Subject: Oval bellows suction cup for press-line feeders

We sell gripper parts to press shops, mostly through our web shop. We need an oval bellows suction cup that moves long, curved, oily sheet panels. Several hang on one feeder frame. We expect to sell about 12,000 a year. It is a wearing part at a middle price: buyers compare, but a dropped panel costs them far more than a cup.

At -0.6 bar each cup must give 165 N of suction, enough for 8.4 kg with a safety factor of two. It must resist 355 N of pull-off, and hold 473 N sideways on dry sheet and 220 N on oiled sheet. Lines run ten strokes a minute over two shifts.

The panels have convex curves down to a radius of 80 mm across the cup and 250 mm along it. They can lie 5 degrees out of level lengthways, and cups on one frame meet them at heights that differ by up to 14 mm. Thin panels must not be sucked out of shape. While gripping, the cup must stay on a land of 165 x 85 mm. It may stand 55 mm from holder to sheet and weigh 150 g. The panels are painted later, so no silicone.

The holder has a male G3/8 stud up to 12 mm long and brings its own sealing ring, which needs a flat face. The hose has a 6 mm bore. Fitters change cups with an open spanner and oily gloves. Our returns are mostly leaking joints and small parts lost from the bag, so the cup must arrive as one unit.

The maker is a rubber moulder with a small metal shop. Its moulds can have two slides at most, and it has nobody to assemble anything after moulding.

# The design

**1. What the loads ask of the oval**

The holding force acts over the narrowest opening that the bellows leaves, the waist. 165 N at 0.06 N/mm² needs 2,750 mm² there. The pull-off load acts on the whole sealed area, and the sideways load on the friction under it.

Every main outline of the rubber, except the fold's crest, is a slot with centres 71 mm apart. The waist opens to 104 x 33 mm, about 3,180 mm², which gives 191 N. Centres 58 mm apart would just reach 165 N and leave nothing for a poor vacuum. The sealing line is 141.1 x 70.1 mm, about 8,840 mm², or 530 N at most. Over the bead the cup measures 143.1 x 72.1 mm at rest, so the lip has room to spread on the 85 mm land.

**2. How many folds fit in 55 mm**

The lip is a cone that flattens, which counts as half a fold. Alone it is about 10 mm high, too little for 14 mm of height difference. One full fold above it gives a stroke of 19.5 mm and a height of 50.5 mm. A stroke of 16.5 mm would fall 1.5 mm short even on flat, level sheet: 14 mm of height difference and the 4 mm that I estimate a cup needs to seat fully under 8.4 kg come to 18 mm. The fold is taller by twice that lack, as the 4 mm is a guess. A second full fold would add about 18 mm and break the 55 mm limit.

Each curve, taken alone, also fits in the stroke. At R80 across, the sealing line drops 8.1 mm at the sides. At R250 along, it drops 10.2 mm at the ends.

**3. A wall that folds early but does not cave in**

- Beside the crest the wall is about 1.7 mm thick, so it hinges there first.
- The upper fold grows to about 3 mm at its root in the head, and guides the cup sideways.
- The waist is a ring 4 mm thick. The long straight sides have no hoop stiffness, and a thin waist could cave in under the inner support.
- For the same reason the crest carries a flange 2.5 mm thick. It stands 6.8 mm beyond the fold on the long sides and only 0.8 mm at the tips.

**4. Sealing and gripping through oil**

A round bead of 1 mm radius runs unbroken round the rim. Inside it an oil groove 1 mm wide and 0.4 mm deep feeds ten branches. These lead to the channels between 42 tread ribs, which carry the load on the sheet while oil escapes between them.

On the back of the lip, 24 low ribs and an arched pad on each long side keep the edge from folding under.

**5. A stop that holds the panel flat**

The folded wall could serve as the stop, but then soft rubber takes the side load and a thin panel bulges into the waist. Instead a solid support, 100 x 29 mm, hangs from the head and passes through the waist with 1.9 mm of clearance all round. Its outer studs lean in by 1.5 mm, so they still enter when the waist has shifted sideways by 3 mm.

The studs are 2.8 mm high, and sharp V-notches cut them into chevrons that bite through the oil film. They meet the sheet after 19.5 mm, 31 mm below the port face.

**6. Rubber**

Natural rubber swells in mineral oil, and silicone is ruled out by the paint. Nitrile rubber (NBR) of 60 Shore A resists the oil and is soft enough to follow the curves.

**7. Carrying the pull into the holder**

A connector pushed into the rubber could leak or get lost, so the metal is moulded in. One brass piece with a wide flange would do, but at 3 mm thick the flange alone would weigh about 71 g and take the cup past 150 g. I split it into a plate and a connector.

*Plate.* Aluminium 5052-H32, 107 x 34 x 3 mm, about 23 g. Half the pull-off load, 178 N, acts about 25 mm from the centre of its half of the connector's seat, which makes 4.4 N m. The section through the bore is 22 x 3 mm (33 mm³), so the stress is about 135 MPa against a yield near 190 MPa. Steel of 1.5 mm would see four times that.

*Connector.* Brass C360, nickel plated, with 22 mm across flats for the spanner. The G3/8 thread is 9 mm long and runs into a relief that ends 12.5 mm deep, so a 12 mm stud seats on its ring before it bottoms. The 8 mm bore has 50 mm² against the hose's 28 mm².

*Joint between them.* M12 x 1, tightened to 10 N m against a 17 mm shoulder, with thread locker that also seals. A collar drawn on the plate brings the engagement to four turns. The side load acts at the sheet, 15 mm below the shoulder: 473 N x 15 mm = 7.1 N m. With about 3 kN of preload the shoulder opens at 3 kN x 3.3 mm = 9.9 N m.

**8. What each process asks of the shape**

- **Cup body:** injection moulded and vulcanised over the metal insert. Two slides part at the middle of the long sides and open lengthways. The ribs there lie across that travel, so they are only about 1.5 mm high and rounded. The inside is an undercut: the waist must stretch about 22 % in girth to leave the core, which this rubber allows. Four pins carry the plate in the mould and leave 7.2 mm blind holes that end on metal.
- **Plate:** stamped from strip in a progressive die, then tapped and tumbled. Its webs are at least 4.5 mm, 1.5 times the thickness. Rubber keys through its four large holes. Two half-sheared pegs set its angle on the mould pins without piercing it.
- **Connector:** turned from hexagon bar, so the flats need no milling.

There are no bought parts and no cables. The hose, ejector and sealing ring belong to the gripper.

**9. Assembly and service**

1. Screw the connector into the plate with thread locker, to 10 N m.
2. Degrease; mask the port, hexagon, side of the foot and stem tip; blast the bonding faces and give them primer and cover coat.
3. Set the insert on the mould pins, close, inject and cure.
4. Open the slides, blow the cup off the core and trim it.
5. Leak-test it on a flat plate.

In service the fitter holds the hexagon with a spanner, which keeps the tightening torque out of the rubber. A worn cup is replaced whole.

**10. Check against the brief**

The model does not yet have the thicker lip called for below.

- **165 N, 8.4 kg:** met, 191 N over the waist.
- **355 N pull-off:** missed. I estimate 250 to 320 N, depending on friction, because the lip peels before the whole sealed area works. To be confirmed by test; a stiffer rubber would help but follows curves less well. Before release the back of the lip must be thickened until the cup holds 355 N in that test, up to 105 N more than I expect now; this uses up some of the 11 g still free, and sealing on R80 and R250 must be tested with that lip.
- **473 N dry, 220 N oiled:** to be tested. They need friction of at least 0.89 and 0.42 under 530 N. The screwed joint holds if at least 2.2 kN of its preload (7.1 N m / 3.3 mm) outlasts the cure at 170 °C, which has to be checked on moulded cups before release.
- **14 mm height difference:** missed at the limits. On flat, level sheet the stroke covers it and leaves 5.5 mm of set-down for the cup farthest from the panel. Under 8.4 kg I estimate that this cup needs 4 mm to seat fully, which is a guess, and a thicker lip may raise it. On a curve of R250 along the cup, only 9.3 mm of the stroke is left for height. R250 at 5 degrees with the full 14 mm takes 34.3 mm of stroke (14 + 10.2 + 6.1 + 4) and so a cup 65.3 mm high, which is too tall, so before release the buyer must settle whether holders that spring and swivel may take up the 14 mm and the 5 degrees.
- **5 degrees lengthways:** the ends move 6.1 mm each way, within the stroke; sealing to be tested.
- **R80 and R250:** the drops fit the stroke; sealing to be tested.
- **Thin panels:** to be tested. The weak spot is the clear circle in the middle of the support, 18.6 mm across.
- **165 x 85 mm land:** I estimate at most 78 mm of width, and so 149 mm of length, when pressed down hard; to be tested.
- **55 mm height:** met, 50.5 mm, which leaves 4.5 mm for the holder's sealing ring.
- **150 g:** met as drawn; to be weighed again with the thicker lip. My own target is 120.7 g, but the sections as drawn come to about 139 g, because of the rubber in the waist and fold root.
- **Stud, hose and open spanner:** met; the port takes 12.5 mm against the stud's 12 mm, the bore is 8 mm against the hose's 6 mm, and the 22 mm hexagon is 9 mm high, so oily gloves only have to start the thread.
- **Flat face for the sealing ring:** to be tested. The flat is only 1.8 mm wide between the port's mouth and the outer edge. The buyer has yet to give the ring's size; if it needs a wider face, the connector must be turned from wider hexagon bar.
- **No silicone:** met in the rubber; the mould release must be free of it too.
- **One unit, two slides, no assembly after moulding:** met.
- **Ten strokes a minute over two shifts:** fold life to be tested.
- **Middle price at 12,000 a year:** not costed; the sum of rubber, metal, bonding and mould has to be worked out before release.

design.py (build123d, millimetres) builds the pieces and their assembly, and ends with product, the parts list, where each made piece names the folder of its shop programs. Its other words: bodies: what moves as one, the first standing still; joins: how the copies of a body hold; joints: a tree, each at 0 in the pose drawn; order: each copy with the way it comes from, and how far; show: about six seconds of the product at work; flexes: a piece that bends as the hinge; part_of: the larger machine; in_place: wound, tied or threaded where it sits; yearly: how many are made in a year; spec: the ratings, loads, sizes and flows of such a product; turn: leaves its place by turning; tools: tool points with their payload.

FILE: design.py
"""Oval bellows suction cup for oily sheet: 140 x 70 mm, 1.5 folds, NBR 60 Shore A, port G3/8 female."""
import functools
import math

from build123d import *


# Main sizes. The oval is a slot: each r below is measured from the line between its two centres, each pair is (r, z).
HEIGHT = 50.5
STROKE = 19.5
TILT = 6  # degrees each way
CENTRES = 71
HALF = CENTRES / 2
SEAL_R = 35.05
BEAD_R = 1
SUPPORT_R = 14.5

# Head and bellows
HEAD_R = 21
HEAD_TOP = 36
RIM_BOTTOM = 32.2
NECK_R = 20.3
NECK_BOTTOM = 28.5
FOLD_R, FOLD_NOSE = 26.7, 2
CREST_L, CREST_B = 126, 67
CREST_Z, CREST_T, CREST_EDGE = 18.5, 2.5, 1.1
CREST_BLEND, CREST_BLEND_R = 3, 27.3
WAIST_OUT = (20, 10.3)  # makes the waist a ring 4 thick, which keeps the long sides from caving in under the support
WAIST_IN = (15.6, 10.2)
FOLD_IN = (25.5, 18.5)
ROOT_IN = (SUPPORT_R, 30)  # the upper fold grows to 3 at its root in the solid head, and holds the crest out
HEAD_EDGE, STEP_BLEND, NECK_BLEND = 0.5, 0.3, 2
CREASE_BLEND, WAIST_BLEND, ROOT_BLEND = 0.8, 1, 1.2
SEAM_W, SEAM_H = 0.4, 0.15
DATE_X, DATE_D, DATE_DEPTH = 27, 8, 0.2

# Lip
LIP_FACE = (34.5, 1)
LIP_BACK = (32.3, 3.6)
RING_R, RING_TOP, RING_EDGE = 33.8, 4.3, 0.8
BACK_RIB_W, BACK_RIB_KNEE, BACK_RIB_FOOT = 4.8, (25.5, 8.8), (32.8, 3.9)
BACK_RIBS_SIDE, BACK_RIBS_END, BACK_RIB_EDGE = 7, 5, 0.6
ARCH_CHORD, ARCH_R, ARCH_RISE = 63, 26.6, 0.2
GROOVE_R, GROOVE_W, GROOVE_DEPTH = 32.1, 1, 0.4
BRANCH_R = 23.5
BRANCH_GAPS = (3, 8, 12, 16, 20)  # channels that a branch enters, counted along one side and round one end
TREAD_W, TREAD_H, TREAD_CORNER = 3.6, 1.3, 1
TREAD_START, TREAD_NOTCH, TREAD_END = 17.7, 21.8, 28.5
TREADS_SIDE, TREADS_END = 12, 9

# Inner support
LEAD_IN = 1.5
STUD_W, STUD_H, STUD_DRAFT, STUD_EDGE = 3.5, 2.8, 5, 0.4
FLOOR = STROKE + STUD_H
NOTCH_W, NOTCH_DEPTH, NOTCH_ANGLE = 1, 1.5, 35
SPINE_START, SPINE_NOTCH, SPINE_PITCH, SPINE_NOTCHES = 9.3, 13.8, 5.3, 7
ROWS, ROW_PITCH, ROW_START, ROW_NOTCHES = 7, 7.6, 4, (7.4, 11)
FAN_ANGLE, FAN_START, FAN_NOTCH = 45, 6.5, 10.8
PIP_ANGLES, PIP_START, PIP_W = (22.5, 67.5), 10.2, 2.4
RECESS_D, RECESS_TOP = 17, 28
PIN_X, PIN_Y, PIN_D = 29.3, 8, 7.2

# Reinforcing plate
SKIN = 1.5  # rubber over the plate
PLATE_L, PLATE_W, PLATE_T = 107, 34, 3  # reaches over the root of the upper fold all round
PLATE_TOP = HEAD_TOP - SKIN
PLATE_Z = PLATE_TOP - PLATE_T
KEY_HOLES = ((18.5, 11), (42, 14))  # x and diameter of the holes that the rubber keys into
BOSS_BORE, BOSS_H, BOSS_MOUTH_D = 11, 2.5, 12.6  # a collar drawn down and tapped for the stem
PEG_D, PEG_H = 3, 1.2  # half-sheared pegs, which clock the plate on the mould's pins and leave no hole through it
PEGS = ((PIN_X, PIN_Y), (-PIN_X, -PIN_Y))

# Connector
PORT_D, PORT_PITCH, PORT_L, PORT_MOUTH_D = 16.662, 1.337, 9, 17.4  # G3/8 female, ISO 228-1
PORT_RELIEF_D, PORT_DEPTH = 17, 12.5  # the thread runs out into a relief, which takes a 12 mm stud to ISO 1179
PORT_DRILL_D, DRILL_ANGLE = 15, 118
BORE_D = 8
HEX_AF, HEX_BOTTOM, HEX_TOP, HEX_CHAMFER = 22, 39, 48, 30
COLLAR_D, EDGE = 21.6, 0.3
HEX_CLEAR_R = 13  # the chamfers run out here, beyond the corners
HEX_DROP = (HEX_CLEAR_R - COLLAR_D / 2) * math.tan(math.radians(HEX_CHAMFER))
TIP_D, TIP_Z = 10, 27.5

# The stem is screwed into the plate's collar up to its shoulder, to 10 N m, with a thread locker that bears the cure at 170 C
STEM_D, STEM_PITCH = 12, 1  # M12 x 1
SHOULDER_D = 17  # seats on the plate
STEM_RELIEF_D, STEM_RELIEF_W = 10.6, 1.5
STEM_TOP = PLATE_TOP - STEM_RELIEF_W

# Bonding agent for NBR on the hidden faces of plate and connector: primer and cover coat on blasted metal
BOND_UM = 25

# A line through the middle of the wall, from bead to head, that parts the outside from the inside
MID_WALL = [(SEAL_R, BEAD_R), (LIP_BACK[0], LIP_BACK[1] - 0.5), (WAIST_OUT[0] - 0.7, WAIST_IN[1]), (FOLD_R - 0.7, CREST_Z),
            (NECK_R - 1, NECK_BOTTOM - 0.7), (NECK_R - 1, PLATE_TOP + SKIN / 2)]


def profile(corners):
    """A section in the YZ plane from corners (r, z) or (r, z, fillet radius)."""
    with BuildSketch(Plane.YZ) as cut:
        Polygon(*[corner[:2] for corner in corners], align=None)
        for r, z, radius in (corner for corner in corners if len(corner) == 3):
            fillet(cut.vertices().sort_by_distance((r, z, 0))[0], radius)
    return cut.sketch


def round_the_oval(cut, centres=CENTRES):
    """A section run along both straight sides and round both ends."""
    with BuildPart() as half:
        extrude(cut, amount=centres / 2, both=True)
        revolve(Pos(centres / 2, 0, 0) * cut, Axis((centres / 2, 0, 0), (0, 0, -1)), 180)
    with BuildPart() as ring:
        with PolarLocations(0, 2):
            add(half.part)
    return ring.part


def within(band, plan):
    """What a plan outline keeps of a band that runs round the oval."""
    with BuildPart() as kept:
        extrude(plan, amount=HEAD_TOP, dir=(0, 0, 1))
        add(band, mode=Mode.INTERSECT)
    return kept.part


def spokes(side, end):
    """Places evenly along one side and round one end, each with its x pointing outward."""
    along = [Location((-HALF + k * CENTRES / (side - 1), 0), 90) for k in range(side)]
    return along + [Location((HALF, 0), 90 - (k + 1) * 180 / (end + 1)) for k in range(end)]


def all_round(places):
    """Those places, and the same turned by half a turn."""
    return places + [Rot(0, 0, 180) * place for place in places]


def bar(start, end, width):
    return [(start, -width / 2), (end, -width / 2), (end, width / 2), (start, width / 2)]


def chevron(r, width):
    """A V-notch across a rib of that width, with its point outward at r."""
    side = width / 2 + 0.2
    back = side * math.tan(math.radians(NOTCH_ANGLE))
    gap = NOTCH_W / 2 / math.cos(math.radians(NOTCH_ANGLE))
    return [(r - gap, 0), (r - gap - back, -side), (r + gap - back, -side), (r + gap, 0), (r + gap - back, side), (r - gap - back, side)]


def on_line(a, b, r):
    return a[1] + (b[1] - a[1]) * (r - a[0]) / (b[0] - a[0])


def lip_face(r, depth):
    """The point that lies so deep under the working face of the lip."""
    return r, on_line(LIP_FACE, WAIST_IN, r) + depth


def lip_back(r, depth):
    """The point that lies so deep under the back of the lip."""
    return r, on_line(LIP_BACK, WAIST_OUT, r) - depth


def wall_section():
    """Down the outside over head, neck, fold, waist and lip to the sealing bead, then up the inside to the support."""
    wall = profile([
        (0, HEAD_TOP), (HEAD_R, HEAD_TOP, HEAD_EDGE), (HEAD_R, RIM_BOTTOM, STEP_BLEND), (NECK_R, RIM_BOTTOM, STEP_BLEND),
        (NECK_R, NECK_BOTTOM, NECK_BLEND), (FOLD_R, CREST_Z + FOLD_NOSE / 2), (FOLD_R, CREST_Z - FOLD_NOSE / 2), (*WAIST_OUT, CREASE_BLEND),
        LIP_BACK, (LIP_BACK[0], RING_TOP, STEP_BLEND), (RING_R, RING_TOP, RING_EDGE), (SEAL_R + STEP_BLEND, BEAD_R), LIP_FACE,
        (*WAIST_IN, WAIST_BLEND), (*FOLD_IN, CREASE_BLEND), (*ROOT_IN, ROOT_BLEND), (SUPPORT_R, FLOOR), (0, FLOOR)])
    with BuildSketch(Plane.YZ) as cut:
        add(Plane.YZ.to_local_coords(wall))
        with Locations((SEAL_R, BEAD_R)):
            Circle(BEAD_R)
    return cut.sketch


def inside_of_wall():
    """All that lies within the middle of the wall."""
    return round_the_oval(profile([(0, BEAD_R), *MID_WALL, (0, MID_WALL[-1][1])]))


def crest_flange():
    """The flat rim that stiffens the fold along its sides and runs out toward the tips, with a blend above and below."""
    upper = [(CREST_B / 2, CREST_T / 2, CREST_EDGE), (CREST_BLEND_R, CREST_T / 2, CREST_BLEND),
             (CREST_BLEND_R - CREST_BLEND, (CREST_T + CREST_BLEND) / 2), (0, (CREST_T + CREST_BLEND) / 2)]
    cut = profile([(r, CREST_Z + way * z, *radius) for way in (1, -1) for r, z, *radius in upper[::way]][::-1])
    with BuildPart() as flange:
        add(round_the_oval(cut, CREST_L - CREST_B))
        add(inside_of_wall(), mode=Mode.SUBTRACT)
    return flange.part


def back_section(rise):
    """The section of the stiffeners on the back of the lip: flat near the waist, then sloping down to the rim's ring."""
    inner = WAIST_OUT[0] + 2
    (knee_r, knee_z), (foot_r, foot_z) = BACK_RIB_KNEE, BACK_RIB_FOOT
    return profile([lip_back(foot_r, 0.6), lip_back(inner, 1.2), (inner, knee_z + rise), (knee_r, knee_z + rise, RING_EDGE),
                    (foot_r, foot_z + rise)])


def back_ribs():
    with BuildPart() as rib:
        extrude(Rot(0, 0, -90) * back_section(0), amount=BACK_RIB_W / 2, both=True)
        ridge = [face for face in rib.faces() if face.normal_at().Z > 0.5]
        fillet([edge for face in ridge for edge in face.edges() if abs(edge.center().Y) > BACK_RIB_EDGE], BACK_RIB_EDGE)
    with BuildPart() as ribs:
        with Locations(*all_round(spokes(BACK_RIBS_SIDE, BACK_RIBS_END))):
            add(rib.part)
    return ribs.part


def arches():
    """An arched pad on each straight side keeps the lip from folding under."""
    left, right = (-ARCH_CHORD / 2, LIP_BACK[0] + 0.3), (ARCH_CHORD / 2, LIP_BACK[0] + 0.3)
    with BuildSketch() as plan:
        with BuildLine():
            ThreePointArc(left, (0, ARCH_R), right)
            Line(left, right)
        make_face()
        mirror(about=Plane.XZ)
    return within(round_the_oval(back_section(ARCH_RISE)), plan.sketch)


def parting_seam(skin):
    """The fine ridge where the two slides of the mould meet, down the middle of each long side."""
    cut = section(skin, Plane.YZ, mode=Mode.PRIVATE)
    with BuildPart() as seam:
        with BuildSketch(Plane.YZ):
            add(Plane.YZ.to_local_coords(cut))
            offset(amount=SEAM_H)
            Polygon(*MID_WALL, (2 * SEAL_R, MID_WALL[-1][1]), (2 * SEAL_R, BEAD_R), align=None, mode=Mode.INTERSECT)
            with Locations((0, 1.5 * BEAD_R)):
                Rectangle(4 * SEAL_R, HEIGHT, align=(Align.CENTER, Align.MAX), mode=Mode.SUBTRACT)
        extrude(amount=SEAM_W / 2, both=True)
        mirror(about=Plane.XZ)
    return seam.part


def tread():
    """Wedge ribs on the face of the lip, each parted by a V-notch from the block at its inner end."""
    band = round_the_oval(profile([lip_face(TREAD_START, 0.5), (*lip_face(TREAD_START, -TREAD_H), 0.4), lip_face(TREAD_NOTCH, -0.8 * TREAD_H),
                                   lip_face(TREAD_END, -0.1), lip_face(TREAD_END, 0.5)]))
    with BuildSketch() as plan:
        with Locations(*all_round(spokes(TREADS_SIDE, TREADS_END))):
            with Locations((TREAD_START - 0.3, 0)):
                RectangleRounded(SEAL_R - TREAD_START, TREAD_W, TREAD_CORNER, align=(Align.MIN, Align.CENTER))
            Polygon(*chevron(TREAD_NOTCH, TREAD_W), align=None, mode=Mode.SUBTRACT)
    return within(band, plan.sketch)


def oil_groove():
    """The sharp-edged groove inside the bead, and its branches to the channels between the tread ribs."""
    inner, outer = BRANCH_R - 1, GROOVE_R + GROOVE_W
    band = round_the_oval(profile([lip_face(inner, GROOVE_DEPTH), lip_face(inner, -0.3), lip_face(outer, -0.3), lip_face(outer, GROOVE_DEPTH)]))
    channels = spokes(2 * TREADS_SIDE - 1, 2 * TREADS_END + 1)[1::2]
    with BuildSketch() as plan:
        SlotCenterToCenter(CENTRES, 2 * GROOVE_R + GROOVE_W)
        SlotCenterToCenter(CENTRES, 2 * GROOVE_R - GROOVE_W, mode=Mode.SUBTRACT)
        with Locations(*all_round([channels[k] for k in BRANCH_GAPS])):
            Polygon(*bar(BRANCH_R, GROOVE_R, GROOVE_W), align=None)
    return within(band, plan.sketch)


def stud_rib(start, end, width, corner):
    """One rib of the support, with drafted flanks and a rounded crown."""
    with BuildPart() as rib:
        with BuildSketch(Plane.XY.offset(STROKE)), Locations((start, 0)):
            RectangleRounded(end - start, width, corner, align=(Align.MIN, Align.CENTER))
        extrude(amount=STUD_H, taper=-STUD_DRAFT)
        fillet(rib.edges().group_by(Axis.Z)[0], STUD_EDGE)
    return rib.part


def studs():
    """A spine, cross rows and a fan at each end, cut into chevron studs whose edges bite through the oil film."""
    spine = all_round([Location()])
    rows = all_round([Location((x, 0), 90) for x in (-HALF, *((k - ROWS // 2) * ROW_PITCH for k in range(ROWS)), HALF)])
    fans = all_round([Location((HALF, 0), way * FAN_ANGLE) for way in (1, -1)])
    pips = all_round([Location((HALF, 0), way * angle) for angle in PIP_ANGLES for way in (1, -1)])
    beyond, notch_span = SUPPORT_R + STUD_W, STUD_W + STUD_EDGE
    with BuildPart() as field:
        for places, rib in ((spine, stud_rib(SPINE_START / 2, HALF + beyond, STUD_W, 2 * STUD_EDGE)),
                            (rows, stud_rib(ROW_START, beyond, STUD_W, 2 * STUD_EDGE)),
                            (fans, stud_rib(FAN_START, beyond, STUD_W, STUD_W / 2 - EDGE)),
                            (pips, stud_rib(PIP_START, beyond, PIP_W, PIP_W / 2 - EDGE))):
            with Locations(*places):
                add(rib)
        add(round_the_oval(profile([(SUPPORT_R - 2 * LEAD_IN, STROKE - STUD_H), (beyond + 1, STROKE - STUD_H), (beyond + 1, FLOOR + STUD_H),
                                    (SUPPORT_R + LEAD_IN, FLOOR + STUD_H)])), mode=Mode.SUBTRACT)
        with BuildSketch(Plane.XY.offset(STROKE)):
            Circle(SPINE_START)
        extrude(amount=STUD_H, mode=Mode.SUBTRACT)
        with BuildSketch(Plane.XY.offset(STROKE)):
            with Locations(*spine), Locations(*[(k * SPINE_PITCH, 0) for k in range(SPINE_NOTCHES)]):
                Polygon(*chevron(SPINE_NOTCH, notch_span), align=None)
            with Locations(*[row for row in rows if abs(row.position.X) > STUD_W]):
                Polygon(*chevron(ROW_NOTCHES[0], notch_span), align=None)
            with Locations(*rows):
                Polygon(*chevron(ROW_NOTCHES[1], notch_span), align=None)
            with Locations(*fans):
                Polygon(*chevron(FAN_NOTCH, notch_span), align=None)
        extrude(amount=NOTCH_DEPTH, mode=Mode.SUBTRACT)
    return field.part


def stem_outline():
    """Radius and height along the connector from its tip to the foot, before the relief is cut. The tip's cone centres it in the mould."""
    return [(TIP_D / 2, TIP_Z), (STEM_D / 2, TIP_Z + (STEM_D - TIP_D) / 2), (STEM_D / 2, PLATE_TOP), (SHOULDER_D / 2, PLATE_TOP),
            (SHOULDER_D / 2, HEAD_TOP), (COLLAR_D / 2, HEAD_TOP)]


@functools.cache
def rubber_form():
    """The rubber as the mould's faces shape it, standing on its lip, without the room of the metal pieces."""
    with BuildPart() as form:
        add(round_the_oval(wall_section()))
        add(crest_flange())
        add(back_ribs())
        add(arches())
        add(parting_seam(form.part))
        add(tread())
        add(oil_groove(), mode=Mode.SUBTRACT)
        add(studs())
        # The recess keeps the metal tip clear of the sheet
        with BuildSketch(Plane.XY.offset(FLOOR)):
            Circle(RECESS_D / 2)
        extrude(amount=RECESS_TOP - FLOOR, mode=Mode.SUBTRACT)
        # Blank seat of the date stamp
        with BuildSketch(Plane.XY.offset(HEAD_TOP)):
            with Locations((DATE_X, 0)):
                Circle(DATE_D / 2)
        extrude(amount=-DATE_DEPTH, mode=Mode.SUBTRACT)
    return form.part


def pins(top):
    """The four pins that carry the plate in the mould, and leave the blind holes in the support."""
    with BuildPart() as posts:
        with BuildSketch(Plane.XY.offset(STROKE)):
            with GridLocations(2 * PIN_X, 2 * PIN_Y, 2, 2):
                Circle(PIN_D / 2)
        extrude(amount=top - STROKE)
    return posts.part


def stem_room():
    """What the stem takes up in the rubber and in the plate's collar."""
    with BuildPart() as room:
        with BuildSketch(Plane.XZ):
            Polygon((0, TIP_Z), *stem_outline()[:-1], (0, HEAD_TOP), align=None)
        revolve(axis=Axis.Z)
        with BuildSketch(Plane.XY.offset(PLATE_TOP)):
            Circle(BOSS_MOUTH_D / 2)
        extrude(amount=-PLATE_T)
    return room.part


def make_cup_body():
    """Its origin is the middle of the head's top, where the connector seats."""
    with BuildPart() as body:
        with Locations((0, 0, -HEAD_TOP)):
            add(rubber_form())
            add(pins(PLATE_Z), mode=Mode.SUBTRACT)
            add(stem_room(), mode=Mode.SUBTRACT)
            with Locations((0, 0, PLATE_Z)):
                add(make_reinforcing_plate(), mode=Mode.SUBTRACT)
    return body.part


@functools.cache
def make_reinforcing_plate():
    with BuildPart() as plate:
        with BuildSketch():
            SlotOverall(PLATE_L, PLATE_W)
            for x, diameter in KEY_HOLES:
                with GridLocations(2 * x, 0, 2, 1):
                    Circle(diameter / 2, mode=Mode.SUBTRACT)
        extrude(amount=PLATE_T)
        # Collar with the thread for the stem, and a lead-in
        with BuildSketch():
            Circle((BOSS_BORE + PLATE_T) / 2)
        extrude(amount=-BOSS_H)
        with Locations((0, 0, PLATE_T)):
            CounterSinkHole(STEM_D / 2, BOSS_MOUTH_D / 2, counter_sink_angle=90)
        # Pegs below, and their pits above
        for level, mode in ((0, Mode.ADD), (PLATE_T, Mode.SUBTRACT)):
            with BuildSketch(Plane.XY.offset(level)), Locations(*PEGS):
                Circle(PEG_D / 2)
            extrude(amount=-PEG_H, mode=mode)
    return plate.part


@functools.cache
def make_connector():
    floor = HEIGHT - PORT_DEPTH
    cone = (PORT_DRILL_D - BORE_D) / 2 / math.tan(math.radians(DRILL_ANGLE / 2))
    with BuildPart() as connector:
        # Turned outside: stem, foot, chamfers of the hexagon, collar and sealing face
        with BuildSketch(Plane.XZ):
            Polygon((0, TIP_Z), *stem_outline(), (COLLAR_D / 2, HEX_BOTTOM), (HEX_CLEAR_R, HEX_BOTTOM + HEX_DROP),
                    (HEX_CLEAR_R, HEX_TOP - HEX_DROP), (COLLAR_D / 2, HEX_TOP), (COLLAR_D / 2, HEIGHT - EDGE),
                    (COLLAR_D / 2 - EDGE, HEIGHT), (0, HEIGHT), align=None)
        revolve(axis=Axis.Z)
        # Flats of the bar
        with BuildSketch():
            RegularPolygon(HEX_AF / 2, 6, major_radius=False)
        extrude(amount=HEIGHT, mode=Mode.INTERSECT)
        # Relief of the stem's thread
        with BuildSketch(Plane.XY.offset(STEM_TOP)):
            Circle(SHOULDER_D / 2)
            Circle(STEM_RELIEF_D / 2, mode=Mode.SUBTRACT)
        extrude(amount=STEM_RELIEF_W, mode=Mode.SUBTRACT)
        # Air bore, drill's cone, relief, thread and mouth of the port
        with BuildSketch(Plane.XZ):
            Polygon((0, TIP_Z), (BORE_D / 2 + EDGE, TIP_Z), (BORE_D / 2, TIP_Z + EDGE), (BORE_D / 2, floor - cone), (PORT_DRILL_D / 2, floor),
                    (PORT_RELIEF_D / 2, floor), (PORT_RELIEF_D / 2, HEIGHT - PORT_L), (PORT_D / 2, HEIGHT - PORT_L),
                    (PORT_D / 2, HEIGHT - (PORT_MOUTH_D - PORT_D) / 2), (PORT_MOUTH_D / 2, HEIGHT), (0, HEIGHT), align=None)
        revolve(axis=Axis.Z, mode=Mode.SUBTRACT)
    return connector.part


if __name__ == "__main__":
    assembly = Compound(children=[
        Location((0, 0, HEAD_TOP)) * make_cup_body(),  # Cup body-1
        Location((0, 0, PLATE_Z)) * make_reinforcing_plate(),  # Reinforcing plate-1
        Location((0, 0, 0)) * make_connector(),  # Connector-1
    ])

product = {
    "name": "Oval bellows suction cup 140 x 70, NBR 60, G3/8 female",
    "yearly": 12000,
    "part_of": "vacuum gripper of a press-line robot",
    "pieces": {
        "Cup body": {"folder": "cup_body", "material": "rubber NBR", "finish": "#28318c rubber"},
        "Reinforcing plate": {"folder": "reinforcing_plate", "material": "aluminium 5052-H32", "finish": "aluminium",
                              "threads": [{"male": False, "d": STEM_D, "pitch": STEM_PITCH, "from": [0, 0, PLATE_T], "to": [0, 0, -BOSS_H]}]},
        "Connector": {"folder": "connector", "material": "brass C360", "finish": "nickel",
                      "threads": [{"male": False, "d": PORT_D, "pitch": PORT_PITCH, "from": [0, 0, HEIGHT], "to": [0, 0, HEIGHT - PORT_L]},
                                  {"male": True, "d": STEM_D, "pitch": STEM_PITCH, "from": [0, 0, TIP_Z], "to": [0, 0, STEM_TOP]}]},
    },
    # The rubber is one piece, whose head and support go with the metal and whose lip stays on the sheet; it is listed with the lip
    "bodies": {"lip": ["Cup body-1"], "head": ["Reinforcing plate-1", "Connector-1"]},
    "joins": [["Connector-1", "Reinforcing plate-1", "glue"],  # the thread locker, which also seals the thread
              ["Cup body-1", "Reinforcing plate-1", "overmould"],
              ["Cup body-1", "Connector-1", "overmould"]],
    # Vacuum closes the bellows until the studs meet the sheet, and the rubber opens it again.
    "joints": [{"name": "bellows", "type": "turn-slide", "on": "lip", "moves": "head", "at": [0, 0, WAIST_OUT[1] + WAIST_BLEND],
                "axis": [0, 0, -1], "about": [0, 1, 0], "range": {"slide": [0, STROKE], "turn": [-TILT, TILT]}, "flexes": "Cup body-1"}],
    "order": [{"put": ["Connector-1"]},
              {"put": ["Reinforcing plate-1"], "from": [0, 0, -1], "travel": 10},
              {"put": ["Cup body-1"], "in_place": "poured"}],
    "show": [{"move": {"bellows.turn": TILT}, "seconds": 0.8},
             {"move": {"bellows.turn": -TILT}, "seconds": 1.2},
             {"move": {"bellows.turn": 0}, "seconds": 0.8},
             {"move": {"bellows.slide": STROKE}, "seconds": 1.2},
             {"move": {"bellows.slide": STROKE}, "seconds": 1},
             {"move": {"bellows.slide": 0}, "seconds": 1}],
    "tools": [{"on": "Cup body-1", "at": [0, 0, 0], "payload_kg": 8.4}],
    # No drives, cables or boards: an outside ejector draws -0.6 bar at the port.
    "spec": {"grams": 120.7,
             "size": [CENTRES + 2 * (SEAL_R + BEAD_R), 2 * (SEAL_R + BEAD_R), HEIGHT],
             "mates": [["Connector-1", "G3/8"]],
             "loads": [{"on": "Connector-1", "newtons": 355, "way": [0, 0, 1]}, {"on": "Connector-1", "newtons": 473, "way": [1, 0, 0]}],
             "flows": [{"of": "air", "bar": -0.6, "in": [0, 0, 2 * BEAD_R], "out": [0, 0, HEIGHT - 2], "bore": BORE_D}]},
}
